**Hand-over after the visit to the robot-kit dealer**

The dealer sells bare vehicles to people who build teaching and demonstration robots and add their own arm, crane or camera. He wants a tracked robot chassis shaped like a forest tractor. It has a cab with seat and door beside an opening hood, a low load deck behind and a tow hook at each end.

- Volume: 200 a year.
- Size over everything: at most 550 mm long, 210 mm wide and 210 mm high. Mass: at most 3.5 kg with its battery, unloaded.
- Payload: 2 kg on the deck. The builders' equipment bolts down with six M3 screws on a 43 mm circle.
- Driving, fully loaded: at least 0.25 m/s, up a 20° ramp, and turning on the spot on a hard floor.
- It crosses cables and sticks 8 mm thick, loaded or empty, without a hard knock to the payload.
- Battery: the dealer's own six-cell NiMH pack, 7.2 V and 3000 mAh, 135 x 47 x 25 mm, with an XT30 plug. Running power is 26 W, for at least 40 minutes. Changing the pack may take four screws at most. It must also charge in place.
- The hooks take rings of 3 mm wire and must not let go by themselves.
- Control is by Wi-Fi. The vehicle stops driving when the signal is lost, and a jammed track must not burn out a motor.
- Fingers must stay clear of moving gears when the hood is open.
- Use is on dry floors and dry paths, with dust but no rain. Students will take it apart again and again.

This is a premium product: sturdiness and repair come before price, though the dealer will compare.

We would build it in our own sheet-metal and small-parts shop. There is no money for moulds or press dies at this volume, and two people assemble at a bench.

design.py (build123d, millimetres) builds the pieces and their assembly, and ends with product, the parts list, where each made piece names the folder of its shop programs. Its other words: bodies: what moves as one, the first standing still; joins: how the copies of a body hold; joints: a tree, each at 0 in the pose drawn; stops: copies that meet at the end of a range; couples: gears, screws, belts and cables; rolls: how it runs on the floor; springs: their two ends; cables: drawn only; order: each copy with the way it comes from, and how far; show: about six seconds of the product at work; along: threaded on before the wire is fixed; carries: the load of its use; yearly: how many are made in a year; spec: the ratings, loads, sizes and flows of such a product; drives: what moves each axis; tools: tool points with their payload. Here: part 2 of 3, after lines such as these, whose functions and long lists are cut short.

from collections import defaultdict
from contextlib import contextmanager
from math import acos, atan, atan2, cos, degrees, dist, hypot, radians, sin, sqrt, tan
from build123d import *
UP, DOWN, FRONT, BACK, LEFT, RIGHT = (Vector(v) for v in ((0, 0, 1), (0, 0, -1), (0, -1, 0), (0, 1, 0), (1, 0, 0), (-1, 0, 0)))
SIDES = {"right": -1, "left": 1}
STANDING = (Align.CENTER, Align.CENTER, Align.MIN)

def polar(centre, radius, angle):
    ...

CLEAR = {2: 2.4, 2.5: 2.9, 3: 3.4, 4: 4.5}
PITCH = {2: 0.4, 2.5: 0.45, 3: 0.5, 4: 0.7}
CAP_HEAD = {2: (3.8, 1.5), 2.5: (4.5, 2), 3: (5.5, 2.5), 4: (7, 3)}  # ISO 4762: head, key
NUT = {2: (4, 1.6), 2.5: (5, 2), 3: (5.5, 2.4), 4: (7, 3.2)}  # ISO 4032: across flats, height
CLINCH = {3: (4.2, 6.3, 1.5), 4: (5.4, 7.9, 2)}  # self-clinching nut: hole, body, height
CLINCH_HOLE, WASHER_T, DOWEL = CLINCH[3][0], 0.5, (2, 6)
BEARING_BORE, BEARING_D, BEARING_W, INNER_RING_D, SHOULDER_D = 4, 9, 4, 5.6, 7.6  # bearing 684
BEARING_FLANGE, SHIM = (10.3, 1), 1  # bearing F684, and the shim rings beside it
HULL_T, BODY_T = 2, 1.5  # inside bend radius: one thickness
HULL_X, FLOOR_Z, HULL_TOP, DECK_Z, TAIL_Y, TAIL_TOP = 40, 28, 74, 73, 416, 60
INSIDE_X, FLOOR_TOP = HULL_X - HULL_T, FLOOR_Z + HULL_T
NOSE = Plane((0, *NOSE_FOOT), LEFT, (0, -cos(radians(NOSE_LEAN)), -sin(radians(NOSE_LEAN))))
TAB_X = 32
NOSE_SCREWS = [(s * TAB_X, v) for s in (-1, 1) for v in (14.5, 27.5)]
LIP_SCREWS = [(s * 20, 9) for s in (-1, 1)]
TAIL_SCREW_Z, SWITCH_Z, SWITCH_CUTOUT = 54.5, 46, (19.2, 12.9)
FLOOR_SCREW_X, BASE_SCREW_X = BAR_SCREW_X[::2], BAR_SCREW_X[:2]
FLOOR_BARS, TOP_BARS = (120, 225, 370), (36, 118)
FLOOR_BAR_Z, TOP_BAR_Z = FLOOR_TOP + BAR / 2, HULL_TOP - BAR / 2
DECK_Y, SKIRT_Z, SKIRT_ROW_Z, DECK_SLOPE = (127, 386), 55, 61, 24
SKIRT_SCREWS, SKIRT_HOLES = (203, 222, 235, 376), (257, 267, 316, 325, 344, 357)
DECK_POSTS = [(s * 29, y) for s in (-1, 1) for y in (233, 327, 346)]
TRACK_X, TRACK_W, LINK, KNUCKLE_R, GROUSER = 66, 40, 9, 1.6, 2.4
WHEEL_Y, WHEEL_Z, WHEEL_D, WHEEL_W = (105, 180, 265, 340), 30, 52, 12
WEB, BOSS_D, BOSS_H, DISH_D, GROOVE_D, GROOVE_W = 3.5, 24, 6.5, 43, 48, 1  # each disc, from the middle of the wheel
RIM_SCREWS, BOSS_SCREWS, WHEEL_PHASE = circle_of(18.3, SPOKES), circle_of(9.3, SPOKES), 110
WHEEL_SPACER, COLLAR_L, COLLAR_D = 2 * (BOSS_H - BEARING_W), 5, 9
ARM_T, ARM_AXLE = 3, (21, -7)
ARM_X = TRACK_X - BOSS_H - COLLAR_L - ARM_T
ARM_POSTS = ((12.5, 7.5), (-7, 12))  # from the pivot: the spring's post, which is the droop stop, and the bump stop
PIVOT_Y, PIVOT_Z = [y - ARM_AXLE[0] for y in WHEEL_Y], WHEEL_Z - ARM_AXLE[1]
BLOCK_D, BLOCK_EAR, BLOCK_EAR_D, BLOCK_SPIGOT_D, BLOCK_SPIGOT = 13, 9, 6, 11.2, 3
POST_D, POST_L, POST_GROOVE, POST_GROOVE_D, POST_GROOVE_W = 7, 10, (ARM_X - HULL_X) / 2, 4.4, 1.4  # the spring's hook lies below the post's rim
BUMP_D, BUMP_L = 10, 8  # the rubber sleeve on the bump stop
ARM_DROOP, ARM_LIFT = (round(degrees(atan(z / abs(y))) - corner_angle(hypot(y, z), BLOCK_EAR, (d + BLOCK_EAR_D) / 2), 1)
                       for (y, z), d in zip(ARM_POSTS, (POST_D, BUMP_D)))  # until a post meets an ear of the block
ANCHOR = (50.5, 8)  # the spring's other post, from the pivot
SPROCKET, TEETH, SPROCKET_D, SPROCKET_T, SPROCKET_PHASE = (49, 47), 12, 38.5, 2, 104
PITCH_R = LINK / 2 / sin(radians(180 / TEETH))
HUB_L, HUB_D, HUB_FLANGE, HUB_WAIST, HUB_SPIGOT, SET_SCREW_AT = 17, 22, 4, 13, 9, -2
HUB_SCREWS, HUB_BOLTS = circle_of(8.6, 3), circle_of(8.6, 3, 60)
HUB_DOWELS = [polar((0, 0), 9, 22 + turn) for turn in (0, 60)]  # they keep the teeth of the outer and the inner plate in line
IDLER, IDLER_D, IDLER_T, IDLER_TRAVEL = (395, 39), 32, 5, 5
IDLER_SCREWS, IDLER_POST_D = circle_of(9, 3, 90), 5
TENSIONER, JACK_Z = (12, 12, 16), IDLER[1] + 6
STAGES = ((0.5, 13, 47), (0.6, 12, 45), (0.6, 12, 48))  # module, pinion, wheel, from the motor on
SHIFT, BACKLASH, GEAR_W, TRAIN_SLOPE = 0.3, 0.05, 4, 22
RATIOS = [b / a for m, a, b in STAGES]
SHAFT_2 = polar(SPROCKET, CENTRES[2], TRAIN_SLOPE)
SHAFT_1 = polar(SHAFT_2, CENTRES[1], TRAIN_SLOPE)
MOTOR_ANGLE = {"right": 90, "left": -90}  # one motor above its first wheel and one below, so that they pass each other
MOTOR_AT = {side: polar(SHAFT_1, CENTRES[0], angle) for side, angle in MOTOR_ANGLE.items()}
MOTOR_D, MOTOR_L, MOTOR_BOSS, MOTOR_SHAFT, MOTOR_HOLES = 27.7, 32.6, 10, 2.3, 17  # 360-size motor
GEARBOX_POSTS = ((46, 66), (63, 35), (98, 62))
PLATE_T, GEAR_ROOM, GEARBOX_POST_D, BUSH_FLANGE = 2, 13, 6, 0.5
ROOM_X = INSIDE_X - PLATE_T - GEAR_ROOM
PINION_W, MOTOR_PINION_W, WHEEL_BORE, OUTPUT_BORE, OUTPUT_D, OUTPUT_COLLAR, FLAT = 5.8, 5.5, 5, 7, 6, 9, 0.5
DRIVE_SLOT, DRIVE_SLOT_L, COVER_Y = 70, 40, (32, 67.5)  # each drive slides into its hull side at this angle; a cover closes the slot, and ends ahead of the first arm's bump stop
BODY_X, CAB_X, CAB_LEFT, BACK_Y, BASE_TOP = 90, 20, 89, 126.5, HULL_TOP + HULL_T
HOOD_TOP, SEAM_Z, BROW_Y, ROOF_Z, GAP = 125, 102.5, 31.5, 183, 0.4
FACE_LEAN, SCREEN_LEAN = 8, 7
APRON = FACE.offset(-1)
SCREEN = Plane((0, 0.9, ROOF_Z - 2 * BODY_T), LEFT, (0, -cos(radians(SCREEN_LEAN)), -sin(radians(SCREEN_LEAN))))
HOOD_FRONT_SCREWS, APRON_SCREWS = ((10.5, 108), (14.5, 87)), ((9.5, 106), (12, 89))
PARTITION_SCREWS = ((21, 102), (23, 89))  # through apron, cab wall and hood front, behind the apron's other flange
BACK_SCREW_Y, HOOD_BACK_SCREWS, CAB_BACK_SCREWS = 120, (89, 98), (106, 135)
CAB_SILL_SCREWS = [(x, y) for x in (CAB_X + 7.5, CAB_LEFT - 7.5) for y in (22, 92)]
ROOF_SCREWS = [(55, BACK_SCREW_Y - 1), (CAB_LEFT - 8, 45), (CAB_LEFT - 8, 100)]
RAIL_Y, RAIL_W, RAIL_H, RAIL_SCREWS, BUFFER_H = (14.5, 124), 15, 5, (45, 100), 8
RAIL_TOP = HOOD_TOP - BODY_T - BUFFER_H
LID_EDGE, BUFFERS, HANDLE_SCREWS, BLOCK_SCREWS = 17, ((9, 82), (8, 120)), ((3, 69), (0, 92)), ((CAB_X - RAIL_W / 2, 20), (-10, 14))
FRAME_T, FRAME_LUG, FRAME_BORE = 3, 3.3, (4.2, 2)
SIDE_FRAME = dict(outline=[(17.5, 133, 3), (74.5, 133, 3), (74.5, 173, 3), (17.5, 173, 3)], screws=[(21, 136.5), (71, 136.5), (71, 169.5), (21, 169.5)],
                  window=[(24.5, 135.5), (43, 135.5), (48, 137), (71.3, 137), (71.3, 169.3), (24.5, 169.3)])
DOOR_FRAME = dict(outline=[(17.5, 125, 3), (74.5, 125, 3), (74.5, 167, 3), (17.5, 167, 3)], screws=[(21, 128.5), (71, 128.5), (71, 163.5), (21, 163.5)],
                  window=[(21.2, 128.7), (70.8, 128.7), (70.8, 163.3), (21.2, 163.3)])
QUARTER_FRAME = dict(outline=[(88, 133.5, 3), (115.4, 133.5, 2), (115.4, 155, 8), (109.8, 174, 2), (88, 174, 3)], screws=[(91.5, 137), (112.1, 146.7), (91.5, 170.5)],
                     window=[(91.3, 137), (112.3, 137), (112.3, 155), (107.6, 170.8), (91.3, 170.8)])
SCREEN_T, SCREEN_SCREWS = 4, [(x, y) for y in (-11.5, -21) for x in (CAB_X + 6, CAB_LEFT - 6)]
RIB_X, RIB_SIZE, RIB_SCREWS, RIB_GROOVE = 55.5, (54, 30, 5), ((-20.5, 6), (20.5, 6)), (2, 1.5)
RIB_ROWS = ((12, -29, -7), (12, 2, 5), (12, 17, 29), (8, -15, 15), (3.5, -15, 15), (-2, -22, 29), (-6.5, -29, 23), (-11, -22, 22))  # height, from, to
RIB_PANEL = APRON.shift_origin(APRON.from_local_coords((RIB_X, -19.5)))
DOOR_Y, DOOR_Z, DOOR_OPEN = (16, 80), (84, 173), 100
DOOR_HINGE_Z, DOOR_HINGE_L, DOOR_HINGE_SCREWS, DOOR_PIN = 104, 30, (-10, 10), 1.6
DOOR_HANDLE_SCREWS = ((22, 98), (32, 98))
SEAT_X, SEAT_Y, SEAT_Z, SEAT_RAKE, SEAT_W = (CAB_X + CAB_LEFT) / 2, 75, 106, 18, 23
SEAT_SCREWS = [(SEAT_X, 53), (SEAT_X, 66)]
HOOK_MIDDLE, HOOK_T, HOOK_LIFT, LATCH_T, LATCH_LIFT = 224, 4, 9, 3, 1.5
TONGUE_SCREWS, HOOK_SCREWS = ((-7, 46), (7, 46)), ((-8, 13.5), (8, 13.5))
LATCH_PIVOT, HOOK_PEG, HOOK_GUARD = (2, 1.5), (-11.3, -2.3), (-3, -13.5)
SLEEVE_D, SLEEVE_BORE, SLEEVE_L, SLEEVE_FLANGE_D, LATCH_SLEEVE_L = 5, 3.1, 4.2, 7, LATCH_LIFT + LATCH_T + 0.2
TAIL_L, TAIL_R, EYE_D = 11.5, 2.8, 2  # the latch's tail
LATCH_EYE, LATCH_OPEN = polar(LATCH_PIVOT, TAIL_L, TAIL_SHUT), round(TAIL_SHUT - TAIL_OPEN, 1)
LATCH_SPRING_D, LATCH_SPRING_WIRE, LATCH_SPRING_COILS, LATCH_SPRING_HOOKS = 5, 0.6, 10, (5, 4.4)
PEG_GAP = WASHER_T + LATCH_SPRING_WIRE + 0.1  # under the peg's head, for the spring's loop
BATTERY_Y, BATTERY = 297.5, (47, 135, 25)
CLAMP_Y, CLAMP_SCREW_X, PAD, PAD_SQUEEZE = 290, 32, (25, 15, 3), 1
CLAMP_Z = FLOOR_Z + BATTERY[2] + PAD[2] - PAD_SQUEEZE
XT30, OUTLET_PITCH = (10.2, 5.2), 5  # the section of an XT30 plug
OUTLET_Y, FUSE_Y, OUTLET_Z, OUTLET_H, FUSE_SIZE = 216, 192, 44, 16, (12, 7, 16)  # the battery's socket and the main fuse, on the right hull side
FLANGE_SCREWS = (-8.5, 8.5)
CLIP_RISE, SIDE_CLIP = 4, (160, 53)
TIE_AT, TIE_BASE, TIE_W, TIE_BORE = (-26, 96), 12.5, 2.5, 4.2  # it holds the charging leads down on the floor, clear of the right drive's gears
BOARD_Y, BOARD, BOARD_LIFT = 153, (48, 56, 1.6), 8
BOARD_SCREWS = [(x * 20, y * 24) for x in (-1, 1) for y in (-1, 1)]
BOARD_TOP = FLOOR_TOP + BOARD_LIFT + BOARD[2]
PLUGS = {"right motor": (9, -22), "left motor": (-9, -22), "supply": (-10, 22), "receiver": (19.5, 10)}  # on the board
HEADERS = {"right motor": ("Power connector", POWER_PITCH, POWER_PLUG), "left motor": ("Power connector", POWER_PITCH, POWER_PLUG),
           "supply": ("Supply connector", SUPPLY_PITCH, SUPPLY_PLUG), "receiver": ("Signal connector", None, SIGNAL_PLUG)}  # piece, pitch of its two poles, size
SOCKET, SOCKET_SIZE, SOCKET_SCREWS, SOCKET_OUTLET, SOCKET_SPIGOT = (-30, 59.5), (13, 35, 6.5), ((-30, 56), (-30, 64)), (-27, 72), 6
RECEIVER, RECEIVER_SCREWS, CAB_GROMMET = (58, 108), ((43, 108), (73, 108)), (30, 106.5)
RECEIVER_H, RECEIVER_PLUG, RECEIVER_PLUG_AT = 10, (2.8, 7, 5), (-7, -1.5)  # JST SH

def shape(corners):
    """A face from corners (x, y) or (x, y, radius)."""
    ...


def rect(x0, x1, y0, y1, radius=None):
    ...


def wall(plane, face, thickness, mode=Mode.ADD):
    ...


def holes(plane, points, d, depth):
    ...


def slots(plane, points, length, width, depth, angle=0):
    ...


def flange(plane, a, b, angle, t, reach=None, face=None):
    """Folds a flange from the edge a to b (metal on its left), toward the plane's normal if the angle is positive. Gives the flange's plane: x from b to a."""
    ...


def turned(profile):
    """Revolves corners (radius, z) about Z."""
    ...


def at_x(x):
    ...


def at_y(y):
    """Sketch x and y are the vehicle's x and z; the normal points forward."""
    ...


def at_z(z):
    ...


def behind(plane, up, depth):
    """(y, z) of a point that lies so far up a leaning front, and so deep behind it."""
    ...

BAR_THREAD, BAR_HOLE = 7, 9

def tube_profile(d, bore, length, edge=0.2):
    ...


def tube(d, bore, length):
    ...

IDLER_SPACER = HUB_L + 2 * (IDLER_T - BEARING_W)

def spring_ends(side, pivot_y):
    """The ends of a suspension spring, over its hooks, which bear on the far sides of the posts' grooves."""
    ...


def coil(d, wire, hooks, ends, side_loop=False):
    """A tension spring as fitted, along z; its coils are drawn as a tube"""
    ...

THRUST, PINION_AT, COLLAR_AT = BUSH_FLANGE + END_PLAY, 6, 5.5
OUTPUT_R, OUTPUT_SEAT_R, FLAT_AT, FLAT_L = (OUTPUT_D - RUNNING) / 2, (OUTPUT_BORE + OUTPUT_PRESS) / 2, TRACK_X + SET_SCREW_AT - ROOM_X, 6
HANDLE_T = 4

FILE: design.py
def make_brow_block():
    with BuildPart() as piece:
        wall(Plane.XY, shape([(-17, 8, 1), (-3, 8, 1), (0, 10, 1), (CAB_X - 1, 10, 1), (CAB_X - 1, 25, 1), (-6, 25, 3), (-17, 19, 2)]), HANDLE_T)
        holes(Plane.XY, BLOCK_SCREWS, 3, HANDLE_T)
    return piece.part


def make_hood_rail():
    """The lid's buffers and the brow rest on it"""
    with BuildPart() as piece:
        wall(at_z(RAIL_TOP - RAIL_H), rect(CAB_X - RAIL_W, CAB_X, *RAIL_Y), RAIL_H)
        holes(at_x(CAB_X - BAR_HOLE), [(y, RAIL_TOP - RAIL_H / 2) for y in RAIL_SCREWS], 3, BAR_HOLE)
        holes(at_z(RAIL_TOP - RAIL_H), BLOCK_SCREWS[:1], CLEAR[3], RAIL_H)
    return piece.part


# ---------------------------------------------------------------- cab

def window(frame):
    """A frame's opening, with a lug round each screw."""
    with BuildSketch() as opening:
        add(shape(frame["window"]))
        with Locations(*frame["screws"]):
            Circle(FRAME_LUG, mode=Mode.SUBTRACT)
        fillet(opening.vertices(), 0.6)
    return opening.face()


def cab_wall(side, top, front_screws):
    """Either side of the cab, up to its top fold."""
    t, foot = BODY_T, BASE_TOP + 2 * BODY_T
    front = behind(SCREEN, (top - SCREEN.origin.Z) / SCREEN.y_dir.Z, 0)
    wall(side, shape([(behind(APRON, -33, 0)[0], foot), (BACK_Y, foot), (BACK_Y, top), front, behind(SCREEN, -60, 0), behind(APRON, 2, 0)]), t)
    wall(side, window(QUARTER_FRAME), t, Mode.SUBTRACT)
    holes(side, QUARTER_FRAME["screws"], CLEAR[2], t)
    holes(side, list(front_screws) + [(BACK_SCREW_Y, z) for z in CAB_BACK_SCREWS], CLEAR[3], t)
    return front[0], foot


def make_cab_shell():
    """Right wall, roof and the lip above the windscreen."""
    t, side, top = BODY_T, at_x(CAB_X), ROOF_Z - 2 * BODY_T
    with BuildPart() as piece:
        _, foot = cab_wall(side, top, PARTITION_SCREWS)
        flange(side, (14, foot), (99, foot), 90, t, 9)
        lip = behind(SCREEN, 2 * t / SCREEN.y_dir.Z, 0)[0] + 2 * t * tan(radians(90 + SCREEN_LEAN) / 2)
        length, width = BACK_Y - lip, CAB_LEFT - CAB_X - 2 * t
        roof = flange(side, (BACK_Y, top), (lip, top), 90, t, face=shape([(0, 0), (length, 0), (length, width, 1), (0, width)]))
        span = width - t - 2 * GAP
        flange(roof, (0, span + GAP), (0, GAP), 90 + SCREEN_LEAN, t, face=shape([(0, 0), (span, 0), (span, 24, 2), (span - 7, 24, 2), (span - 7, 15, 1), (5.5, 15, 1), (5.5, 24, 2), (0, 24, 2)]))
        wall(side, window(SIDE_FRAME), t, Mode.SUBTRACT)
        wall(side, rect(78.5, 82, 157.5, 169, 0.5), t, Mode.SUBTRACT)
        holes(side, SIDE_FRAME["screws"], CLEAR[2], t)
        holes(side, [(y, RAIL_TOP - RAIL_H / 2) for y in RAIL_SCREWS], CLEAR[3], t)
        holes(at_z(BASE_TOP), CAB_SILL_SCREWS[:2], CLINCH_HOLE, t)
        holes(at_z(ROOF_Z - t), ROOF_SCREWS, CLEAR[3], t)
        holes(SCREEN.offset(-t), SCREEN_SCREWS, CLEAR[2], t)
    return piece.part


DOOR_AXIS = Vector(CAB_LEFT + DOOR_PIN, DOOR_Y[1], DOOR_HINGE_Z)


def door_hinge_screws(way):
    return [(DOOR_Y[1] + way * 6, DOOR_HINGE_Z + z) for z in DOOR_HINGE_SCREWS]


def make_cab_left_wall():
    t, side, top = BODY_T, at_x(CAB_LEFT - BODY_T), ROOF_Z - 3 * BODY_T
    with BuildPart() as piece:
        front, foot = cab_wall(side, top, APRON_SCREWS)
        flange(side, (14, foot), (99, foot), -90, t, 9)
        flange(side, (110, top), (front + 6, top), -90, t, 9.5)
        wall(side, rect(*DOOR_Y, *DOOR_Z, 3), t, Mode.SUBTRACT)
        holes(side, door_hinge_screws(1), CLEAR[2], t)
        holes(at_z(BASE_TOP), CAB_SILL_SCREWS[2:], CLINCH_HOLE, t)
        holes(at_z(ROOF_Z - 2 * t), ROOF_SCREWS[1:], CLINCH_HOLE, t)
    return piece.part


def make_door():
    """Drawn in the side view"""
    with BuildPart() as piece:
        wall(Plane.XY, rect(DOOR_Y[0] + GAP, DOOR_Y[1] - GAP, DOOR_Z[0] + GAP, DOOR_Z[1] - GAP, 3), BODY_T)
        wall(Plane.XY, window(DOOR_FRAME), BODY_T, Mode.SUBTRACT)
        holes(Plane.XY, DOOR_FRAME["screws"] + door_hinge_screws(-1), CLEAR[2], BODY_T)
        holes(Plane.XY, DOOR_HANDLE_SCREWS, CLEAR[2.5], BODY_T)
    return piece.part


def make_door_handle():
    """It overlaps the front pillar and so stops the door"""
    (y0, z), (y1, _) = DOOR_HANDLE_SCREWS
    with BuildPart() as piece:
        wall(Plane.XY, rect(DOOR_Y[0] - 5, y1 + 4, z - 3.5, z + 3.5, 3), FRAME_T)
        holes(Plane.XY, DOOR_HANDLE_SCREWS, 2.5, FRAME_T)
    return piece.part


def make_cab_back():
    t, back = BODY_T, at_y(BACK_Y)
    right, left, top = CAB_X + 3 * t, CAB_LEFT - 3 * t, ROOF_Z - 3 * t
    with BuildPart() as piece:
        wall(back, rect(right, left, HULL_TOP, top), t)
        flange(back, (right, 140), (right, 83), 90, t, 8)
        flange(back, (left, 83), (left, 140), 90, t, 8)
        flange(back, (left - 12, top), (right, top), 90, t, 9)
        wall(back, shape([(right + 6, 145, 2), (left - 6, 145, 2), (left - 12, 171, 2), (right + 12, 171, 2)]), t, Mode.SUBTRACT)
        holes(at_x(CAB_X), [(BACK_SCREW_Y, z) for z in CAB_BACK_SCREWS], CLINCH_HOLE, CAB_LEFT - CAB_X)
        holes(at_z(ROOF_Z - 2 * t), ROOF_SCREWS[:1], CLINCH_HOLE, t)
    return piece.part


def make_cab_apron():
    """The cab's front below the windscreen, with its sloping sill."""
    t, face = BODY_T, APRON.offset(-BODY_T)
    right, left, top, foot = CAB_X + 3 * t, CAB_LEFT - 3 * t, 2, -37
    with BuildPart() as piece:
        wall(face, rect(right, left, foot, top), t)
        flange(face, (right, top - 1), (right, foot + 6), -90, t, 21)
        flange(face, (left, foot + 6), (left, top - 1), -90, t, 9.5)
        flange(face, (left, top), (right, top), -58, t, 8)
        holes(at_x(CAB_X + t), PARTITION_SCREWS, CLEAR[3], t)
        holes(at_x(CAB_LEFT - 2 * t), APRON_SCREWS, CLINCH_HOLE, t)
        holes(RIB_PANEL.offset(-t), RIB_SCREWS, CLEAR[3], t)
    return piece.part


RIB_BORE = (6, 2.5)


def make_ribbed_panel():
    (length, height, t), (width, depth) = RIB_SIZE, RIB_GROOVE
    with BuildPart() as piece:
        Box(length, height, t, align=STANDING)
        for y, start, end in RIB_ROWS:
            slots(at_z(t - depth), [((start + end) / 2, y)], end - start + width, width, depth)
        holes(Plane.XY, RIB_SCREWS, CLEAR[3], t)
        holes(at_z(t - RIB_BORE[1]), RIB_SCREWS, *RIB_BORE)
    return piece.part


def frame_piece(frame, outside):
    """Drawn in the side view; the screw heads sink into the face z = 0 (outside -1) or the other (1)."""
    with BuildPart() as piece:
        wall(Plane.XY, shape(frame["outline"]), FRAME_T)
        wall(Plane.XY, window(frame), FRAME_T, Mode.SUBTRACT)
        holes(Plane.XY, frame["screws"], CLEAR[2], FRAME_T)
        holes(at_z(FRAME_T - FRAME_BORE[1] if outside > 0 else 0), frame["screws"], *FRAME_BORE)
    return piece.part


def make_side_frame():
    return frame_piece(SIDE_FRAME, -1)


def make_door_frame():
    return frame_piece(DOOR_FRAME, 1)


def make_quarter_frame_right():
    return frame_piece(QUARTER_FRAME, -1)


def make_quarter_frame_left():
    return frame_piece(QUARTER_FRAME, 1)


SCREEN_GROOVE = (SEAT_X - 21, -53.7, 0), (SEAT_X + 21, -53.7, 0)


def make_windscreen_frame():
    a, b = CAB_X, CAB_LEFT
    with BuildPart() as piece:
        wall(Plane.XY, shape([(a + 6, -57.5), (b - 6, -57.5), (b - 6, -54), (b, -54, 2), (b, -8, 2), (b - 17, -8), (b - 19, -10), (a + 19, -10), (a + 17, -8), (a, -8, 2), (a, -54, 2), (a + 6, -54)]), SCREEN_T)
        wall(Plane.XY, shape([(a + 5.5, -50, 1), (b - 5.5, -50, 1), (b - 5.5, -15.5, 1), (b - 9, -15.5), (b - 9, -13.5), (b - 17, -13.5), (b - 19, -15.5), (a + 19, -15.5), (a + 17, -13.5),
                              (a + 9, -13.5), (a + 9, -15.5), (a + 5.5, -15.5, 1)]), SCREEN_T, Mode.SUBTRACT)
        with Locations(*SCREEN_SCREWS[2:]):
            Cylinder(FRAME_LUG, SCREEN_T, align=STANDING)
        slots(at_z(SCREEN_T - RIB_GROOVE[1]), [(SEAT_X, SCREEN_GROOVE[0][1])], dist(*SCREEN_GROOVE) + RIB_GROOVE[0], *RIB_GROOVE)
        holes(Plane.XY, SCREEN_SCREWS, CLEAR[2], SCREEN_T)
        holes(at_z(SCREEN_T - FRAME_BORE[1]), SCREEN_SCREWS, *FRAME_BORE)
    return piece.part


def make_seat():
    t, pan, w = BODY_T, at_z(SEAT_Z), SEAT_W
    right, left = SEAT_X - w / 2, SEAT_X + w / 2
    wing = [(0, 0), (42, 0), (43, 4, 2), (42, 10.5, 3), (37, 12.5, 3), (27, 6.5, 3), (22, 12.5, 4), (6, 14, 4), (0, 9, 3)]
    with BuildPart() as piece:
        wall(pan, shape([(right, SEAT_Y), (right, SEAT_Y - 3), (right - 7, SEAT_Y - 12, 3), (right - 7, SEAT_Y - 36, 6), (left + 7, SEAT_Y - 36, 6), (left + 7, SEAT_Y - 12, 3), (left, SEAT_Y - 3), (left, SEAT_Y)]), t)
        back = flange(pan, (left, SEAT_Y), (right, SEAT_Y), 90 - SEAT_RAKE, t, 50)
        flange(back, (0, 49), (0, 7), 65, t, face=shape(wing))
        flange(back, (w, 7), (w, 49), 65, t, face=shape([(42 - x, *rest) for x, *rest in wing]))
        slots(back, [(w / 2, y) for y in (22, 27, 32, 37)], 13, 2.4, t)
        holes(back, [(w / 2, 45.5)], CLEAR[3], t)
        holes(pan, SEAT_SCREWS, CLEAR[3], t)
    return piece.part


def make_seat_stand():
    t, web = BODY_T, at_x(SEAT_X + 8)
    front, back, foot, top = SEAT_SCREWS[0][1] - 6, SEAT_SCREWS[1][1] + 6, BASE_TOP + 2 * t, SEAT_Z - 2 * t
    with BuildPart() as piece:
        wall(web, rect(front, back, foot, top), t)
        flange(web, (front, foot), (back, foot), -90, t, 13)
        flange(web, (back, top), (front, top), -90, t, 13)
        holes(at_z(BASE_TOP), SEAT_SCREWS, CLINCH_HOLE, SEAT_Z - BASE_TOP)
    return piece.part


# ---------------------------------------------------------------- hooks, battery clamp, board

def make_hook_tongue():
    with BuildPart() as piece:
        wall(Plane.XY, shape([(-12, 8, 1), (12, 8, 1), (16, 30, 3), (16, 52, 3), (-16, 52, 3), (-16, 30, 3)]), HULL_T)
        holes(Plane.XY, TONGUE_SCREWS + HOOK_SCREWS, CLEAR[3], HULL_T)
    return piece.part


def make_hook_plate():
    """A snap hook for a ring of 3 mm wire."""
    with BuildPart() as piece:
        wall(Plane.XY, shape([(-13, 18, 1), (-16, -1.5, 2), (-14.5, -5, 2), (-15, -10.5, 1), (-12.5, -13, 2), (-8.5, -21, 1), (3, -21, 1), (10.5, -16, 2), (10.5, -8.5, 1.2), (7.5, -8.5, 1.2),
                              (7.5, -16, 3), (1, -16, 3), (1, -3.8, 2.5), (11, -3.5, 2), (13, 18, 1)]), HOOK_T)
        holes(Plane.XY, [*HOOK_SCREWS, LATCH_PIVOT, HOOK_GUARD], CLEAR[3], HOOK_T)
        holes(Plane.XY, [HOOK_PEG], 3, HOOK_T)
    return piece.part


def make_hook_latch():
    """A ring pushes its finger into the throat and cannot push it out; its tail stops on the two screw heads behind"""
    with BuildPart() as piece:
        with BuildSketch():
            add(shape([(-3.6, 9.8), (-0.8, 7.3, 1), (-2.4, -0.2, 3), (6.4, -9.2, 0.8), (8.5, -8, 0.8), (6.5, 2.7, 3), (-1.4, 13.2)]))
            with Locations(LATCH_EYE):
                Circle(TAIL_R)
        extrude(amount=LATCH_T)
        holes(Plane.XY, [LATCH_PIVOT], SLEEVE_D + 0.2, LATCH_T)
        holes(Plane.XY, [LATCH_EYE], EYE_D, LATCH_T)
    return piece.part


def make_hook_sleeve():
    return tube(SLEEVE_D, SLEEVE_BORE, SLEEVE_L)


LATCH_SLEEVE_PROFILE = [(SLEEVE_BORE / 2, 0), (SLEEVE_FLANGE_D / 2, 0), (SLEEVE_FLANGE_D / 2, LATCH_LIFT), (SLEEVE_D / 2, LATCH_LIFT), *tube_profile(SLEEVE_D, SLEEVE_BORE, LATCH_SLEEVE_L)[3:]]


def make_latch_sleeve():
    """Its flange lifts the latch, so that the spring's hook passes under the tail"""
    with BuildPart() as piece:
        turned(LATCH_SLEEVE_PROFILE)
    return piece.part


HOOK_TOP = FLOOR_Z + HOOK_LIFT + HOOK_T


def latch_spring_ends():
    """Over the side loop, which lies round the peg's shank under its head, and over the hook, which bears on both rims of the latch's eye."""
    a, b = (Vector(*p, HOOK_TOP + LATCH_LIFT + LATCH_T / 2) for p in (HOOK_PEG, LATCH_EYE))
    way, inside = (b - a).normalized(), LATCH_SPRING_D / 2 - LATCH_SPRING_WIRE
    crown = inside - sqrt(inside ** 2 - (LATCH_T / 2) ** 2)
    return a - way * (1.5 + LATCH_SPRING_WIRE), b + way * (crown + LATCH_SPRING_WIRE - EYE_D / 2)


def make_latch_spring():
    return coil(LATCH_SPRING_D, LATCH_SPRING_WIRE, LATCH_SPRING_HOOKS, latch_spring_ends(), side_loop=True)


def make_battery_clamp():
    t, half, top = BODY_T, BATTERY[0] / 2, at_z(CLAMP_Z)
    edge, leg = half - 0.5, CLAMP_Z - FLOOR_TOP - 3 * t
    with BuildPart() as piece:
        wall(top, rect(-edge, edge, CLAMP_Y - 8, CLAMP_Y + 8), t)
        for s in (-1, 1):
            down = flange(top, (s * edge, CLAMP_Y - s * 8), (s * edge, CLAMP_Y + s * 8), -90, t, face=rect(0, 16, 0, leg))
            flange(down, (16, leg), (0, leg), 90, t, 9)
        holes(at_z(FLOOR_TOP), [(s * CLAMP_SCREW_X, CLAMP_Y) for s in (-1, 1)], CLINCH_HOLE, t)
    return piece.part


def make_driver_board():
    """Two MOSFET bridges with their gate drivers, a resettable fuse for each motor and the 5 V supply"""
    with BuildPart() as piece:
        wall(Plane.XY, Face.make_rect(*BOARD[:2]), BOARD[2])
        holes(Plane.XY, BOARD_SCREWS, 3.2, BOARD[2])
        holes(Plane.XY, [(x + s * pitch / 2, y) for name, (x, y) in PLUGS.items() if (pitch := HEADERS[name][1]) for s in (-1, 1)], 1.7, BOARD[2])
    return piece.part


# ---------------------------------------------------------------- bought parts

def socket(z, key, depth):
    with BuildSketch(at_z(z)) as hexagon:
        RegularPolygon(key / 2, 6, major_radius=False)
    extrude(hexagon.sketch, amount=-depth, mode=Mode.SUBTRACT)


def cap_screw(d, length):
    (head, key), lead = CAP_HEAD[d], 0.12 * d
    with BuildPart() as piece:
        turned([(0, -length), (d / 2 - lead, -length), (d / 2, lead - length), (d / 2, 0), (head / 2, 0), (head / 2, 0.9 * d), (head / 2 - 0.08 * d, d), (0, d)])
        socket(d, key, 0.55 * d)
    return piece.part


def button_screw(length):
    with BuildPart() as piece:
        turned([(0, -length), (1.15, -length), (1.5, 0.36 - length), (1.5, 0), (2.85, 0), (2.85, 0.25), (2.4, 0.9), (1.3, 1.65), (0, 1.65)])
        socket(1.65, 2, 1)
    return piece.part


def hexagon_screw(length):
    with BuildPart() as piece:
        with BuildSketch():
            RegularPolygon(NUT[3][0] / 2, 6, major_radius=False)
        extrude(amount=2)
        turned([(0, -length), (1.15, -length), (1.5, 0.36 - length), (1.5, 0), (0, 0)])
    return piece.part


def set_screw():
    with BuildPart() as piece:
        turned([(0, -4), (1.15, -4), (1.5, -3.64), (1.5, 0), (0, 0)])
        socket(0, 1.5, 1.5)
    return piece.part


def hex_part(d, flats, height, collar=0):
    """A nut, a locknut with its collar, or a pillar."""
    with BuildPart() as piece:
        with BuildSketch():
            RegularPolygon(flats / 2, 6, major_radius=False)
        extrude(amount=height)
        if collar:
            Cylinder(0.47 * flats, height + collar, align=STANDING)
        holes(Plane.XY, [(0, 0)], d, height + collar)
    return piece.part


def ring(*steps, bore):
    """Steps (diameter, from, to) round one bore: washers, bushes, grommets, clinch nuts."""
    with BuildPart() as piece:
        turned([(bore / 2, steps[0][1]), *[(d / 2, z) for d, *zs in steps for z in zs], (bore / 2, steps[-1][2])])
    return piece.part


def bush(bore, d, rim, length):
    return ring((d, -length, 0), (rim, 0, BUSH_FLANGE), bore=bore)


def clinch_nut(d):
    hole, body, height = CLINCH[d]
    return ring((hole, -0.9, 0), (body, 0, height), bore=d)


def dowel():
    r, length = DOWEL[0] / 2, DOWEL[1]
    with BuildPart() as piece:
        turned([(0, 0), (r - 0.2, 0), (r, 0.2), (r, length - 0.2), (r - 0.2, length), (0, length)])
    return piece.part


def outer_ring(flanged=False):
    r, lip, shield, w = BEARING_D / 2, 3.7, INNER_RING_D / 2 + 0.05, BEARING_W
    rim, thick = BEARING_FLANGE[0] / 2, BEARING_FLANGE[1]
    with BuildPart() as piece:
        turned([(lip, 0), *([(rim, 0), (rim, thick), (r, thick)] if flanged else [(r, 0)]), (r, w), (lip, w), (lip, w - 0.3), (shield, w - 0.3), (shield, 0.3), (lip, 0.3)])
    return piece.part


def motor_case():
    r, boss, bore = MOTOR_D / 2, MOTOR_BOSS / 2, MOTOR_SHAFT / 2 + 0.03
    with BuildPart() as piece:
        turned([(bore, 2), (boss, 2), (boss, 0), (r, 0, 1.5), (r, -MOTOR_L, 0.5), (boss, -MOTOR_L), (boss, -MOTOR_L - 2), (bore, -MOTOR_L - 2), (bore, 3 - MOTOR_L), (10.5, 3 - MOTOR_L), (10.5, -5), (bore, -5)])
        holes(at_z(-4), [(s * MOTOR_HOLES / 2, 0) for s in (-1, 1)], 2.5, 4)
        with Locations((0, 10, -MOTOR_L), (0, -10, -MOTOR_L)):
            Box(2.8, 0.5, 6)
    return piece.part


def motor_rotor():
    r = MOTOR_SHAFT / 2
    with BuildPart() as piece:
        turned([(0, 10), (r, 10), (r, -5.1), (10, -5.1), (10, 3.1 - MOTOR_L), (r, 3.1 - MOTOR_L), (r, -MOTOR_L - 2), (0, -MOTOR_L - 2)])
    return piece.part


def track_link():
    """x from pin to pin, y toward the ground, z across; the pins inside the knuckles are left out"""
    lanes, half, tooth, horn = 7, TRACK_W / 2, (HUB_L + SPROCKET_T) / 2, WHEEL_W / 2 + 0.4
    lane = TRACK_W / lanes
    with BuildPart() as piece:
        wall(at_z(-half), shape([(1.9, 0.6), (3.3, -KNUCKLE_R), (LINK - 3.3, -KNUCKLE_R), (LINK - 1.9, 0.6)]), TRACK_W)
        for k in range(lanes):
            pin, way = (LINK, -1) if k % 2 else (0, 1)
            knuckle = [(3, 0.6), (0.9, 1.5), (-0.9, 1.3), (-KNUCKLE_R, 0), (-0.9, -1.3), (0.9, -1.3), (3, -0.6)]
            wall(at_z(k * lane - half), shape([(pin + way * x, y) for x, y in knuckle]), lane)
        grouser = [(3.1, -12), (5.4, -half), (6.7, -half), (4.4, -11.8), (4.4, 11.8), (6.7, half), (5.4, half), (3.1, 12)]  # swept back at both ends
        wall(Plane.XZ.offset(-GROUSER), shape(grouser), GROUSER - 0.6)
        for s in (-1, 1):
            wall(at_z(s * (horn + 0.7) - 0.7), shape([(3.3, -KNUCKLE_R), (4, -5.1), (LINK - 4, -5.1), (LINK - 3.3, -KNUCKLE_R)]), 1.4)
            with Locations((LINK / 2, 0, s * tooth)):
                Box(3.6, 8, SPROCKET_T + 0.6, mode=Mode.SUBTRACT)
    return piece.part


def track_pins():
    """The pins of one closed track, (y, z): round the sprocket, under the wheels, round the idler, and back on top of the wheels."""
    def lap(centre, d, start, count):
        r = d / 2 + KNUCKLE_R
        return [polar(centre, hypot(r, LINK / 2), start + k * 2 * degrees(atan(LINK / 2 / r))) for k in range(count)]
    half, top = degrees(atan(LINK / (WHEEL_D + 2 * KNUCKLE_R))), WHEEL_Z + WHEEL_D / 2 + KNUCKLE_R
    corners = [polar(SPROCKET, PITCH_R, SPROCKET_PHASE + k * 360 / TEETH) for k in range(6)]
    corners += lap((WHEEL_Y[0], WHEEL_Z), WHEEL_D, 270 - 3 * half, 3) + lap((WHEEL_Y[3], WHEEL_Z), WHEEL_D, 270 - half, 3)
    corners += lap(IDLER, IDLER_D, -62, 6) + [(WHEEL_Y[3] + 3.5, top), (WHEEL_Y[1] + 0.5, top)]
    spans = [(Vector(a), Vector(b), round(dist(a, b) / LINK)) for a, b in zip(corners, corners[1:] + corners[:1])]
    return [a + (b - a) * k / count for a, b, count in spans for k in range(count)]


def track():
    link, pins = track_link(), track_pins()
    return Compound([Plane(a, b - a, DOWN).location * link.solid() for a, b in zip(pins, pins[1:] + pins[:1])])

def door_leaf(way):
    """The fixed (1) or the moving (-1) half of a small friction hinge; x out from the wall, z along its pin."""
    third = DOOR_HINGE_L / 3
    with BuildPart() as piece:
        wall(at_z(-DOOR_HINGE_L / 2), rect(-DOOR_PIN, 0.8 - DOOR_PIN, way * 1.7, way * 9), DOOR_HINGE_L)
        for z in ((-1.5 * third, third / 2) if way > 0 else (-third / 2,)):
            with BuildSketch(at_z(z)):
                Circle(DOOR_PIN)
                add(rect(-DOOR_PIN, 0.8 - DOOR_PIN, 0, way * 2))
            extrude(amount=third)
        Cylinder(0.75, DOOR_HINGE_L, mode=Mode.ADD if way > 0 else Mode.SUBTRACT)
        holes(at_x(-DOOR_PIN), [(way * 6, z) for z in DOOR_HINGE_SCREWS], CLEAR[2], 0.8)
    return piece.part


def buffer():
    with BuildPart() as piece:
        turned([(1.5, 0), (4, 0), (4, BUFFER_H, 1), (0, BUFFER_H), (0, 5), (1.5, 5)])
    return piece.part


def battery():
    with BuildPart() as piece:
        with BuildSketch(at_y(BATTERY[1] / 2)):
            with Locations((0, BATTERY[2] / 2)):
                RectangleRounded(BATTERY[0], BATTERY[2], 10)
        extrude(amount=BATTERY[1])
    return piece.part


def rocker_switch():
    with BuildPart() as piece:
        wall(at_z(-11), Face.make_rect(19, 12.7), 11)
        wall(Plane.XY, Face.make_rect(21, 15), 2)
        wall(at_y(5), shape([(-8.3, 2), (8.3, 2), (8.3, 5), (0, 3.1), (-8.3, 3.1)]), 10)
        for s in (-1, 1):  # a sprung catch at each end
            wall(at_y(6.5), shape([(s * x, z) for x, z in ((7.9, 0), (7.9, -9.5), (8.7, -9.5), (8.7, -0.5), (9.5, -0.5), (9.5, 0))]), 13, Mode.SUBTRACT)
            wall(at_y(3), shape([(s * x, z) for x, z in ((9.5, -2.05), (10.1, -2.05), (9.5, -6))]), 6)
        with Locations((-3.5, 0, -14), (3.5, 0, -14)):
            Box(0.8, 4.8, 6.2)
    return piece.part


def charge_socket():
    """Hangs under the floor, z = 0; its mouth looks forward and takes an XT30 plug, and its leads leave upward through the spigot."""
    (width, length, height), (*fixings, outlet) = SOCKET_SIZE, [(x - SOCKET[0], y - SOCKET[1]) for x, y in (*SOCKET_SCREWS, SOCKET_OUTLET)]
    with BuildPart() as piece:
        wall(at_z(-height), rect(-width / 2, width / 2, -length / 2, length / 2, 1), height)
        with Locations(outlet):
            Cylinder(SOCKET_SPIGOT / 2, HULL_T + 1, align=STANDING)
        holes(at_z(-height), fixings, CLEAR[2], height)
        holes(at_z(-height), fixings, 4.2, height - 4)
        with Locations((0, -length / 2, -height / 2)):
            Box(XT30[0] - 1, 12, XT30[1] - 1, mode=Mode.SUBTRACT)
    return piece.part


def on_flange(*size):
    """The battery's socket or the fuse holder; the plug or fuse, which pulls out along z, is drawn as one with it"""
    with BuildPart() as piece:
        wall(Plane.XY, rect(-11, 11, -4, 4, 2), 2)
        Box(*size, align=STANDING)
        holes(Plane.XY, [(x, 0) for x in FLANGE_SCREWS], CLEAR[2], 2)
    return piece.part


def cable_clip():
    """Open at the top; the leads run along y."""
    with BuildPart() as piece:
        wall(Plane.XY, rect(-6, 6, -6, 6, 1), 1)
        with BuildSketch(at_y(3)):
            with Locations((0, CLIP_RISE)):
                Circle(3.3)
                Circle(2.3, mode=Mode.SUBTRACT)
                Rectangle(1.4, 4, align=(Align.CENTER, Align.MIN), mode=Mode.SUBTRACT)
        extrude(amount=6)
    return piece.part


def tie_mount():
    """Its cable tie, pulled tight round two leads that run along y, is drawn as one with it"""
    half = TIE_BASE / 2
    with BuildPart() as piece:
        wall(Plane.XY, rect(-half, half, -half, half, 1), 1)
        with BuildSketch(at_y(TIE_W / 2)):
            with Locations((0, CLIP_RISE)):
                Circle(TIE_BORE / 2 + 1)
                Circle(TIE_BORE / 2, mode=Mode.SUBTRACT)
        extrude(amount=TIE_W)
    return piece.part


def cuboid(*size):
    """The foam pad or the receiver's plug."""
    with BuildPart() as piece:
        Box(*size, align=STANDING)
    return piece.part


def connector(width, length, height):
    """A shrouded header; its keyed plug is drawn as one with it, and only the header is soldered"""
    with BuildPart() as piece:
        Box(width, length, 0.6 * height, align=STANDING)
        Box(width - 1, length - 1, height, align=STANDING)
    return piece.part


def receiver():
    with BuildPart() as piece:
        wall(Plane.XY, rect(-19, 19, -10, 10, 3), 2)
        wall(Plane.XY, rect(-11, 11, -10, 10), RECEIVER_H)
        with Locations((*RECEIVER_PLUG_AT, RECEIVER_H - RECEIVER_PLUG[2] / 2)):
            Box(*RECEIVER_PLUG, align=STANDING, mode=Mode.SUBTRACT)
        holes(Plane.XY, [(x - RECEIVER[0], y - RECEIVER[1]) for x, y in RECEIVER_SCREWS], CLEAR[2.5], 2)
    return piece.part


# ---------------------------------------------------------------- where each copy goes, and in what order

PLACES, BODIES, STEPS = defaultdict(list), defaultdict(list, hull=[]), [[]]
JOINS, JOINTS, STOPS, COUPLES, SPRINGS, DRIVES = ([] for _ in range(6))
IN_PLACE = Location()


def place(origin, z=UP, x=None):
    return Plane(origin, x, z).location if x else Plane(origin, z_dir=z).location


def side_view(x):
    """For a flat piece that is drawn in the side view, with its first face at x."""
    return at_x(x).location


def heading(angle):
    return Vector(0, cos(radians(angle)), sin(radians(angle)))


def copy(piece, where, body="hull"):
    PLACES[piece].append(where)
    BODIES[body].append(name := f"{piece}-{len(PLACES[piece])}")
    return name


def step(names, way, travel, then=()):
    """then: the further moves of its way out, where that isn't straight."""
    moves = {"path": [tuple(move) for move in (way * travel, *then)]} if then else {"from": tuple(way), "travel": travel}
    STEPS[-1].append({"put": names, **(moves if STEPS[-1] else {})})
    return names


def put(piece, where, way, body="hull", travel=30):
    """One copy, which comes from the side way."""
    return step([copy(piece, where, body)], way, travel)[0]


def put_all(piece, points, way, body="hull", travel=30, z=None):
    return step([copy(piece, place(p, z or way), body) for p in points], way, travel)


@contextmanager
def group(name, way, travel, then=()):
    """What is put inside is built aside first, and then comes as one."""
    STEPS.append([])
    yield
    steps = STEPS.pop()
    STEPS[-1].append({"group": name, "steps": steps})
    step(["@" + name], way, travel, then)


def screws(size, points, way, body="hull", grip=None, nut="Nut", kind="Screw"):
    """Screws with their heads on points; with grip, a nut behind each. Every thread without a locknut gets medium thread locker."""
    points = [Vector(p) for p in points]
    d, length = size.split("x")
    names = put_all(f"{kind} {size}", points, way, body, float(length) + 1)
    if grip:
        put_all(f"{nut} {d}", [p - way * grip for p in points], -way, body, float(length) - grip + 1)
    return names


def clinch(sheet, points, way, d=3, body="hull"):
    """Nuts that are pressed into a sheet from the side way; it flows into their undercut"""
    JOINS.extend([nut, sheet, "press"] for nut in put_all(f"Clinch nut M{d}", points, way, body, 4))


def clinched(piece, way, *rows, travel=30):
    """A panel that comes with its nuts; rows: their seats and the side that they stand on."""
    with group(piece.lower(), way, travel):
        sheet = put(piece, IN_PLACE, way)
        for row in rows:
            clinch(sheet, *row)


def level(points, z, dy=0):
    return [(x, y + dy, z) for x, y in points]


def upright(x, points):
    return [(x, y, z) for y, z in points]


def bearing(origin, axis, way, seat, outer, inner, kind="Bearing"):
    """Pressed into seat; its outer ring moves with one body and its inner ring with the other."""
    rings = step([copy(f"{kind} outer ring", place(origin, axis), outer), copy(f"{kind} inner ring", place(origin, axis), inner)], way, 12)
    JOINS.append([rings[0], seat, "press"])


def hinge(name, on, at, axis, **more):
    JOINTS.append({"name": name, "type": "hinge", "on": on, "moves": name, "at": tuple(Vector(at)), "axis": tuple(axis), **more})


def spring(piece, ends, bodies):
    along = (ends[1] - ends[0]).normalized()
    name = put(piece, place(ends[0], along, UP - along * along.Z), UP, "hull", 12)
    SPRINGS.append({"copy": name, "from": [bodies[0], tuple(ends[0])], "to": [bodies[1], tuple(ends[1])]})


def gearbox(side):
    """A whole drive, which is built and tested on the bench."""
    s, out, sprocket = SIDES[side], LEFT * SIDES[side], f"{side} sprocket"
    first, second, rotor = (f"{side} {n}" for n in ("first shaft", "second shaft", "rotor"))
    at = lambda x, p: Vector(s * x, *p)
    far, motor = ROOM_X + GEAR_ROOM, MOTOR_AT[side]

    def bushed(piece, x, face, way):
        plate = put(piece, side_view(s * x - PLATE_T * (s < 0)), way)
        bushes = put_all("Small bush", [at(face, SHAFT_1), at(face, SHAFT_2)], way, travel=8) + put_all("Large bush", [at(face, SPROCKET)], way, travel=8)
        JOINS.extend([b, plate, "press"] for b in bushes)
        return plate

    outer = bushed("Gearbox plate", far, far, -out)
    JOINS.extend([post, outer, "press"] for post in put_all("Gearbox post", [at(far, p) for p in GEARBOX_POSTS], -out))
    meshing = heading(TRAIN_SLOPE + 180 / STAGES[1][1])
    with group(f"{side} first shaft", -out, 25):
        pinion_1 = put("Pinion shaft", place(at(ROOM_X, SHAFT_1), out, meshing), -out, first)
        wheel_1 = put("First wheel", place(at(ROOM_X + PINION_AT, SHAFT_1), -out, heading(MOTOR_ANGLE[side])), -out, first)
    with group(f"{side} second shaft", -out, 25):
        pinion_2 = put("Pinion shaft", place(at(far, SHAFT_2), -out, meshing), out, second)
        wheel_2 = put("Second wheel", place(at(far - PINION_AT, SHAFT_2), out, heading(TRAIN_SLOPE)), out, second)
    STEPS[-1][-4:] = STEPS[-1][-2:] + STEPS[-1][-4:-2]  # the first wheel covers the second
    with group(f"{side} output shaft", -out, 60):
        shaft = put("Output shaft", place(at(ROOM_X, SPROCKET), out, heading(SPROCKET_PHASE)), -out, sprocket)
        wheel_3 = put("Output wheel", place(at(ROOM_X + COLLAR_AT, SPROCKET), -out, heading(TRAIN_SLOPE)), -out, sprocket)
    with group(f"{side} motor plate", -out, 25):
        bushed("High motor plate" if side == "right" else "Low motor plate", ROOM_X - PLATE_T, ROOM_X, out)
        with group(f"{side} motor", -out, 20):
            face = place(at(ROOM_X - PLATE_T, motor), out, BACK)
            pair = step([copy("Motor case", face), copy("Motor rotor", face, rotor)], -out, 20)
            pinion = put("Motor pinion", place(at(ROOM_X + 1, motor), out, heading(MOTOR_ANGLE[side])), out, rotor)
        screws("M2.5x5", [at(ROOM_X, motor) + BACK * k * MOTOR_HOLES / 2 for k in (-1, 1)], out)
    screws("M3x6", [at(ROOM_X - PLATE_T, p) for p in GEARBOX_POSTS], -out)
    JOINS.extend([a, b, "press"] for a, b in ((wheel_1, pinion_1), (wheel_2, pinion_2), (wheel_3, shaft), (pinion, pair[1])))
    for name, centre in ((sprocket, SPROCKET), (second, SHAFT_2), (first, SHAFT_1), (rotor, motor)):
        hinge(name, "hull", at(ROOM_X, centre), LEFT)
    for follows, drive, ratio, between in ((second, sprocket, RATIOS[2], [pinion_2, wheel_3]), (first, second, RATIOS[1], [pinion_1, wheel_2]), (rotor, first, RATIOS[0], [pinion, wheel_1])):
        COUPLES.append({"follows": follows, "drive": drive, "ratio": -ratio, "between": between})
    # 7 mN m at 10,000 rpm behind driver and fuse, and 21 mN m at the driver's limit of 4.6 A, through 54 to 1 at 85 %
    DRIVES.append({"joint": sprocket, "by": pair, "rated": 0.32, "peak": 0.96, "speed": 1100, "brake": False})


def sprocket(side):
    s, out, body = SIDES[side], LEFT * SIDES[side], f"{side} sprocket"
    hub = Plane((s * TRACK_X, *SPROCKET), heading(SPROCKET_PHASE), out)
    on = lambda points, z: [hub.from_local_coords((*p, z)) for p in points]
    half, face = HUB_L / 2, HUB_L / 2 + SPROCKET_T
    with group(body, out, 30):
        spool = put("Sprocket hub", hub.location, out, body)
        for pin, way in zip(HUB_DOWELS, (1, -1)):
            JOINS.append([put_all("Dowel 2x6", on([pin], way * (face - DOWEL[1])), out * way, body, 8)[0], spool, "press"])
        outer = put("Sprocket plate", hub.location * Pos(Z=half), out, body)
        screws("M2.5x6", on(HUB_SCREWS, face), out, body)
        inner = put("Sprocket plate", hub.location * Pos(Z=-face) * Rot(Z=60), -out, body)
        screws("M2.5x25", on(HUB_BOLTS, half), out, body, face + half)
        put_all("Nut M2.5", on(HUB_BOLTS, -face - NUT[2.5][1]), -out, body, 5)  # jam nuts
    for way, depth in ((1, OUTPUT_D / 2 - FLAT), (-1, OUTPUT_R)):
        put_all("Set screw M3x4", on([(0, way * (depth + 4))], SET_SCREW_AT), hub.y_dir * way, body, 8)
    put_all("Washer M4", on([(0, 0)], face), out, body)
    screws("M4x6", on([(0, 0)], face + 0.8), out, body)
    return outer, inner


def station(side, number):
    """One sprung road wheel with its arm, pivot and spring."""
    s, out, y = SIDES[side], LEFT * SIDES[side], PIVOT_Y[number - 1]
    arm, wheel = f"{side} arm {number}", f"{side} wheel {number}"
    at = lambda x, p=(0, 0): Vector(s * x, y + p[0], PIVOT_Z + p[1])
    inside = HULL_X - BLOCK_SPIGOT - BEARING_FLANGE[1]
    with group(f"{side} pivot {number}", out, 20):
        block = put("Pivot block", place(at(HULL_X), out, BACK), out)
        bearing(at(inside), out, -out, block, "hull", arm, "Pivot bearing")
        put_all("Pivot spacer", [at(inside + BEARING_W)], out, arm)
        bearing(at(ARM_X - SHIM), -out, out, block, "hull", arm, "Pivot bearing")
    screws("M3x8", [at(INSIDE_X, (k * BLOCK_EAR, 0)) for k in (-1, 1)], -out)
    put_all("Spring post", [at(HULL_X, ANCHOR)], out)
    screws("M2.5x8", [at(INSIDE_X, ANCHOR)], -out)
    with group(arm, out, 30):  # the pivot screw is in it, and leads it into the bearings
        lever = put("Swing arm", side_view(s * ARM_X - ARM_T * (s < 0)) * Pos(y, PIVOT_Z), out, arm)
        clinch(lever, [at(ARM_X, ARM_AXLE)], -out, 4, arm)
        droop, bump = put_all("Spring post", [at(ARM_X, p) for p in ARM_POSTS], -out, arm)
        screws("M2.5x8", [at(ARM_X + ARM_T, p) for p in ARM_POSTS], out, arm)
        rubber = put_all("Bump sleeve", [at(ARM_X - (POST_L - BUMP_L) / 2, ARM_POSTS[1])], -out, arm, 12)[0]
        JOINS.append([rubber, bump, "press"])
        screws("M4x25", [at(ARM_X + ARM_T)], out, arm)
        put_all("Shim ring", [at(ARM_X)], -out, arm)
    put_all("Shim ring", [at(inside)], -out, arm, 12)
    put_all("Locknut M4", [at(inside - SHIM)], -out, arm, 10)
    spring("Front spring" if number < 3 else "Suspension spring", spring_ends(s, y), (arm, "hull"))
    middle = Plane(at(TRACK_X, ARM_AXLE), heading(WHEEL_PHASE), out)
    with group(wheel, out, 30):  # it comes on its axle screw, which carries the collar and goes into the arm's nut
        inner = put("Inner wheel disc", middle.location * Rot(X=180), out, wheel)
        outer = put("Outer wheel disc", middle.location, out, wheel)
        screws("M2.5x8", [middle.from_local_coords((*p, WEB)) for p in RIM_SCREWS], out, wheel)
        screws("M2.5x12", [middle.from_local_coords((*p, BOSS_H)) for p in BOSS_SCREWS], out, wheel)
        bearing(middle.origin - out * BOSS_H, out, -out, inner, wheel, arm)
        put_all("Wheel spacer", [middle.origin - out * WHEEL_SPACER / 2], out, arm)
        bearing(middle.origin + out * WHEEL_SPACER / 2, out, out, outer, wheel, arm)
        screws("M4x25", [middle.origin + out * BOSS_H], out, arm)
        put_all("Axle collar", [at(ARM_X + ARM_T, ARM_AXLE)], -out, arm, z=out)
    hinge(arm, "hull", at(ARM_X), LEFT, range=[-ARM_DROOP, ARM_LIFT], lifted=True)
    hinge(wheel, arm, middle.origin, LEFT)
    STOPS.extend({"joint": arm, "at": angle, "between": [post, block]} for angle, post in zip((-ARM_DROOP, ARM_LIFT), (droop, rubber)))
    return wheel, (outer, inner)


def idler(side):
    """The rear wheel; its axle slides in a slot of the hull side, and is clamped there."""
    s, out, body, slider = SIDES[side], LEFT * SIDES[side], f"{side} idler", f"{side} tensioner"
    middle = Plane((s * TRACK_X, *IDLER), BACK * s, out)
    on = lambda points, z: [middle.from_local_coords((*p, z)) for p in points]
    half, face, axle = HUB_L / 2, HUB_L / 2 + IDLER_T, [(0, 0)]
    jack, head = f"{side} jack", (s * TAB_X, TAIL_Y, JACK_Z)
    block = put("Tension block", Pos(s * (INSIDE_X - TENSIONER[0] / 2), *IDLER), UP, slider)
    put("Locknut M3", place(Vector(head) + FRONT * (2 * HULL_T + 0.05), FRONT), -out, jack, 12)  # a collar, so that the screw pushes as well as pulls
    screw = screws("M3x25", [head], BACK, jack, kind="Hexagon screw")[0]  # threaded to the head; it holds the block while the axle goes in
    with group(body, out, 30):  # it comes on its axle screw, which carries the standoff
        inner = put("Idler disc", middle.location * Pos(Z=-half) * Rot(Y=180), -out, body)
        put_all("Idler post", on(IDLER_SCREWS, -half), out, body)
        screws("M2.5x10", on(IDLER_SCREWS, -face), -out, body)
        bearing(on(axle, -face)[0], out, -out, inner, body, slider)
        put_all("Idler spacer", on(axle, -IDLER_SPACER / 2), out, slider)
        put_all("Idler hub", on(axle, -half), out, body)
        outer = put("Idler disc", middle.location * Pos(Z=half), out, body)
        screws("M2.5x10", on(IDLER_SCREWS, face), out, body)
        bearing(on(axle, IDLER_SPACER / 2)[0], out, out, outer, body, slider)
        bolt = screws("M4x50", on(axle, face), out, slider)[0]
        put_all("Idler standoff", [(s * HULL_X, *IDLER)], -out, slider, z=out)
    plate = f"Hull side {side}-1"
    # the axle is slackened before the jack screw moves it, and a taut track ends the way back before the slot does
    JOINTS.append({"name": slider, "type": "slide", "on": "hull", "moves": slider, "at": (s * HULL_X, *IDLER), "axis": tuple(BACK), "range": [-IDLER_TRAVEL, IDLER_TRAVEL], "holds_by": [bolt, plate]})
    STOPS.extend({"joint": slider, "at": end, "between": [bolt, plate]} for end in (-IDLER_TRAVEL, IDLER_TRAVEL))
    hinge(body, slider, middle.origin, LEFT)
    hinge(jack, "hull", head, FRONT, range=[way * 360 * IDLER_TRAVEL / PITCH[3] for way in (-1, 1)])
    COUPLES.append({"follows": slider, "drive": jack, "ratio": PITCH[3] / 360, "between": [block, screw]})
    return body, (outer, inner)


def hull_side(side):
    """A side plate with its running gear; gives the wheels that the track turns."""
    s, out = SIDES[side], LEFT * SIDES[side]
    with group(f"{side} side", out, 90):
        plate = put(f"Hull side {side}", IN_PLACE, out)
        clinch(plate, [(s * INSIDE_X, y, SKIRT_ROW_Z) for y in SKIRT_SCREWS], -out)
        clinch(plate, [NOSE.from_local_coords((x, v, -HULL_T)) for x, v in NOSE_SCREWS if x * s > 0], -NOSE.z_dir)
        clinch(plate, [(s * TAB_X, TAIL_Y - 2 * HULL_T, TAIL_SCREW_Z)], FRONT)
        wheels = [station(side, number) for number in (1, 2, 3, 4)]
        if side == "right":
            JOINS.append([put("Cable clip", place((-INSIDE_X, *SIDE_CLIP), -out, UP), -out), plate, "glue"])
            for piece, y in (("Battery connector", OUTLET_Y), ("Fuse holder", FUSE_Y)):
                put(piece, place((-INSIDE_X, y, OUTLET_Z), -out, UP), -out)
                screws("M2x4", [(2 - INSIDE_X, y, OUTLET_Z + z) for z in FLANGE_SCREWS], -out)
    screws("M3x8", [(s * HULL_X, y, FLOOR_BAR_Z) for y in FLOOR_BARS], out)
    screws("M3x8", [(s * TAB_X, TAIL_Y, TAIL_SCREW_Z)], BACK)
    return wheels + [idler(side)]


def track_drive(side):
    """The drive slides down the slot of its hull side, and three screws hold it; gives the sprocket's plates."""
    s, out = SIDES[side], LEFT * SIDES[side]
    with group(f"{side} drive", heading(DRIVE_SLOT), 60):
        gearbox(side)
    put("Drive cover", side_view(s * HULL_X - BODY_T * (s < 0)), out, travel=40)
    screws("M3x10", upright(s * (HULL_X + BODY_T), GEARBOX_POSTS[:2]), out, kind="Button screw")
    screws("M3x8", upright(s * HULL_X, GEARBOX_POSTS[2:]), out, kind="Button screw")
    return sprocket(side)


def hook(end):
    frame = IN_PLACE if end == "front" else Pos(0, 2 * HOOK_MIDDLE) * Rot(Z=180)
    on = lambda points, z: [(frame * Pos(*p, z)).position for p in points]
    latch = f"{end} latch"
    put("Hook tongue", frame * Pos(Z=FLOOR_Z - HULL_T), DOWN)
    screws("M3x8", on(TONGUE_SCREWS, FLOOR_Z - HULL_T), DOWN, grip=2 * HULL_T)
    outward = FRONT if end == "front" else BACK
    put_all(f"Spacer {HOOK_LIFT}", on(HOOK_SCREWS, FLOOR_Z), outward, z=UP)
    with group(f"{end} hook", outward, 40):
        put("Hook plate", frame * Pos(Z=HOOK_TOP - HOOK_T), UP)
        put_all("Hook sleeve", on([HOOK_GUARD], HOOK_TOP), UP)
        screws("M3x14", on([HOOK_GUARD], HOOK_TOP + SLEEVE_L), UP, grip=HOOK_T + SLEEVE_L, nut="Locknut")
        put_all("Latch sleeve", on([LATCH_PIVOT], HOOK_TOP), UP)
        finger = put("Hook latch", frame * Pos(Z=HOOK_TOP + LATCH_LIFT + 0.05), UP, latch)
        put_all("Washer M3", on([LATCH_PIVOT], HOOK_TOP + LATCH_SLEEVE_L) + on([HOOK_PEG], HOOK_TOP), UP)
        screws("M3x14", on([LATCH_PIVOT], HOOK_TOP + LATCH_SLEEVE_L + WASHER_T), UP, grip=HOOK_T + LATCH_SLEEVE_L + WASHER_T, nut="Locknut")
        spring("Latch spring", [(frame * Pos(p)).position for p in latch_spring_ends()], ("hull", latch))
        screws("M3x10", on([HOOK_PEG], HOOK_TOP + PEG_GAP), UP, grip=HOOK_T + PEG_GAP, nut="Locknut")  # it stands in the plate's thread, and the nut locks it there
    heads = screws("M3x20", on(HOOK_SCREWS, HOOK_TOP), UP, grip=HOOK_T + HOOK_LIFT + HULL_T, nut="Locknut")
    hinge(latch, "hull", on([LATCH_PIVOT], HOOK_TOP)[0], DOWN, range=[0, LATCH_OPEN])
    STOPS.extend({"joint": latch, "at": angle, "between": [finger, head]} for angle, head in zip((0, LATCH_OPEN), heads))


def chassis():
    """Gives the wheels and the sprocket plates of each side, for its track."""
    floor = put("Floor", IN_PLACE, UP)
    clinch(floor, [NOSE.from_local_coords((*p, -HULL_T)) for p in LIP_SCREWS], -NOSE.z_dir, 4)
    step([copy("Cross bar", Pos(0, y, FLOOR_BAR_Z)) for y in FLOOR_BARS], UP, 30)
    screws("M3x8", [(x, y, FLOOR_Z) for x in FLOOR_SCREW_X for y in FLOOR_BARS], DOWN, kind="Button screw")
    put_all("Pillar M3x8", level(BOARD_SCREWS, FLOOR_TOP, BOARD_Y), UP)
    screws("M3x6", level(BOARD_SCREWS, FLOOR_Z, BOARD_Y), DOWN, kind="Button screw")
    with group("board", UP, 30):
        board = put("Driver board", Pos(0, BOARD_Y, FLOOR_TOP + BOARD_LIFT), UP)
        for name, (x, y) in PLUGS.items():
            JOINS.append([put(HEADERS[name][0], Pos(x, BOARD_Y + y, BOARD_TOP), UP), board, "solder"])
    screws("M3x5", level(BOARD_SCREWS, BOARD_TOP, BOARD_Y), UP, kind="Button screw")
    with group("clamp", UP, 35):
        clamp, feet = put("Battery clamp", IN_PLACE, UP), [(s * CLAMP_SCREW_X, CLAMP_Y) for s in (-1, 1)]
        clinch(clamp, level(feet, FLOOR_TOP + BODY_T), UP)
        JOINS.append([put("Foam pad", Pos(0, CLAMP_Y, CLAMP_Z - PAD[2]), DOWN), clamp, "glue"])
        JOINS.append([put("Cable clip", Pos(PLUGS["supply"][0], CLAMP_Y, CLAMP_Z + BODY_T), UP), clamp, "glue"])
    screws("M3x6", level(feet, FLOOR_Z), DOWN, kind="Button screw")
    put_all("Deck pillar", level(DECK_POSTS, FLOOR_TOP), UP)
    screws("M3x8", level(DECK_POSTS, FLOOR_Z), DOWN, kind="Button screw")
    JOINS.append([put("Main switch", place((0, TAIL_Y, SWITCH_Z), BACK, LEFT), BACK), floor, "snap"])
    put("Charge socket", Pos(*SOCKET, FLOOR_Z), DOWN)
    screws("M2x6", level(SOCKET_SCREWS, FLOOR_Z - 4), DOWN)
    JOINS.append([put("Cable tie mount", Pos(*TIE_AT, FLOOR_TOP), UP), floor, "glue"])
    for end in ("front", "rear"):
        hook(end)
    wheels = {side: hull_side(side) for side in SIDES}
    put("Nose plate", NOSE.location, NOSE.y_dir, travel=55)
    nose = lambda points, lift=0: [NOSE.from_local_coords((*p, HULL_T + lift)) for p in points]
    screws("M4x8", nose(LIP_SCREWS), NOSE.z_dir)
    put_all("Washer M3", nose(NOSE_SCREWS), NOSE.z_dir, travel=5)
    screws("M3x8", nose(NOSE_SCREWS, WASHER_T), NOSE.z_dir)
    toothed = {side: track_drive(side) for side in ("left", "right")}  # the low motor first
    step([copy("Cross bar", Pos(0, y, TOP_BAR_Z)) for y in TOP_BARS], UP, 30)
    for s in SIDES.values():
        screws("M3x8", [(s * HULL_X, y, TOP_BAR_Z) for y in TOP_BARS], LEFT * s)
    return wheels, toothed
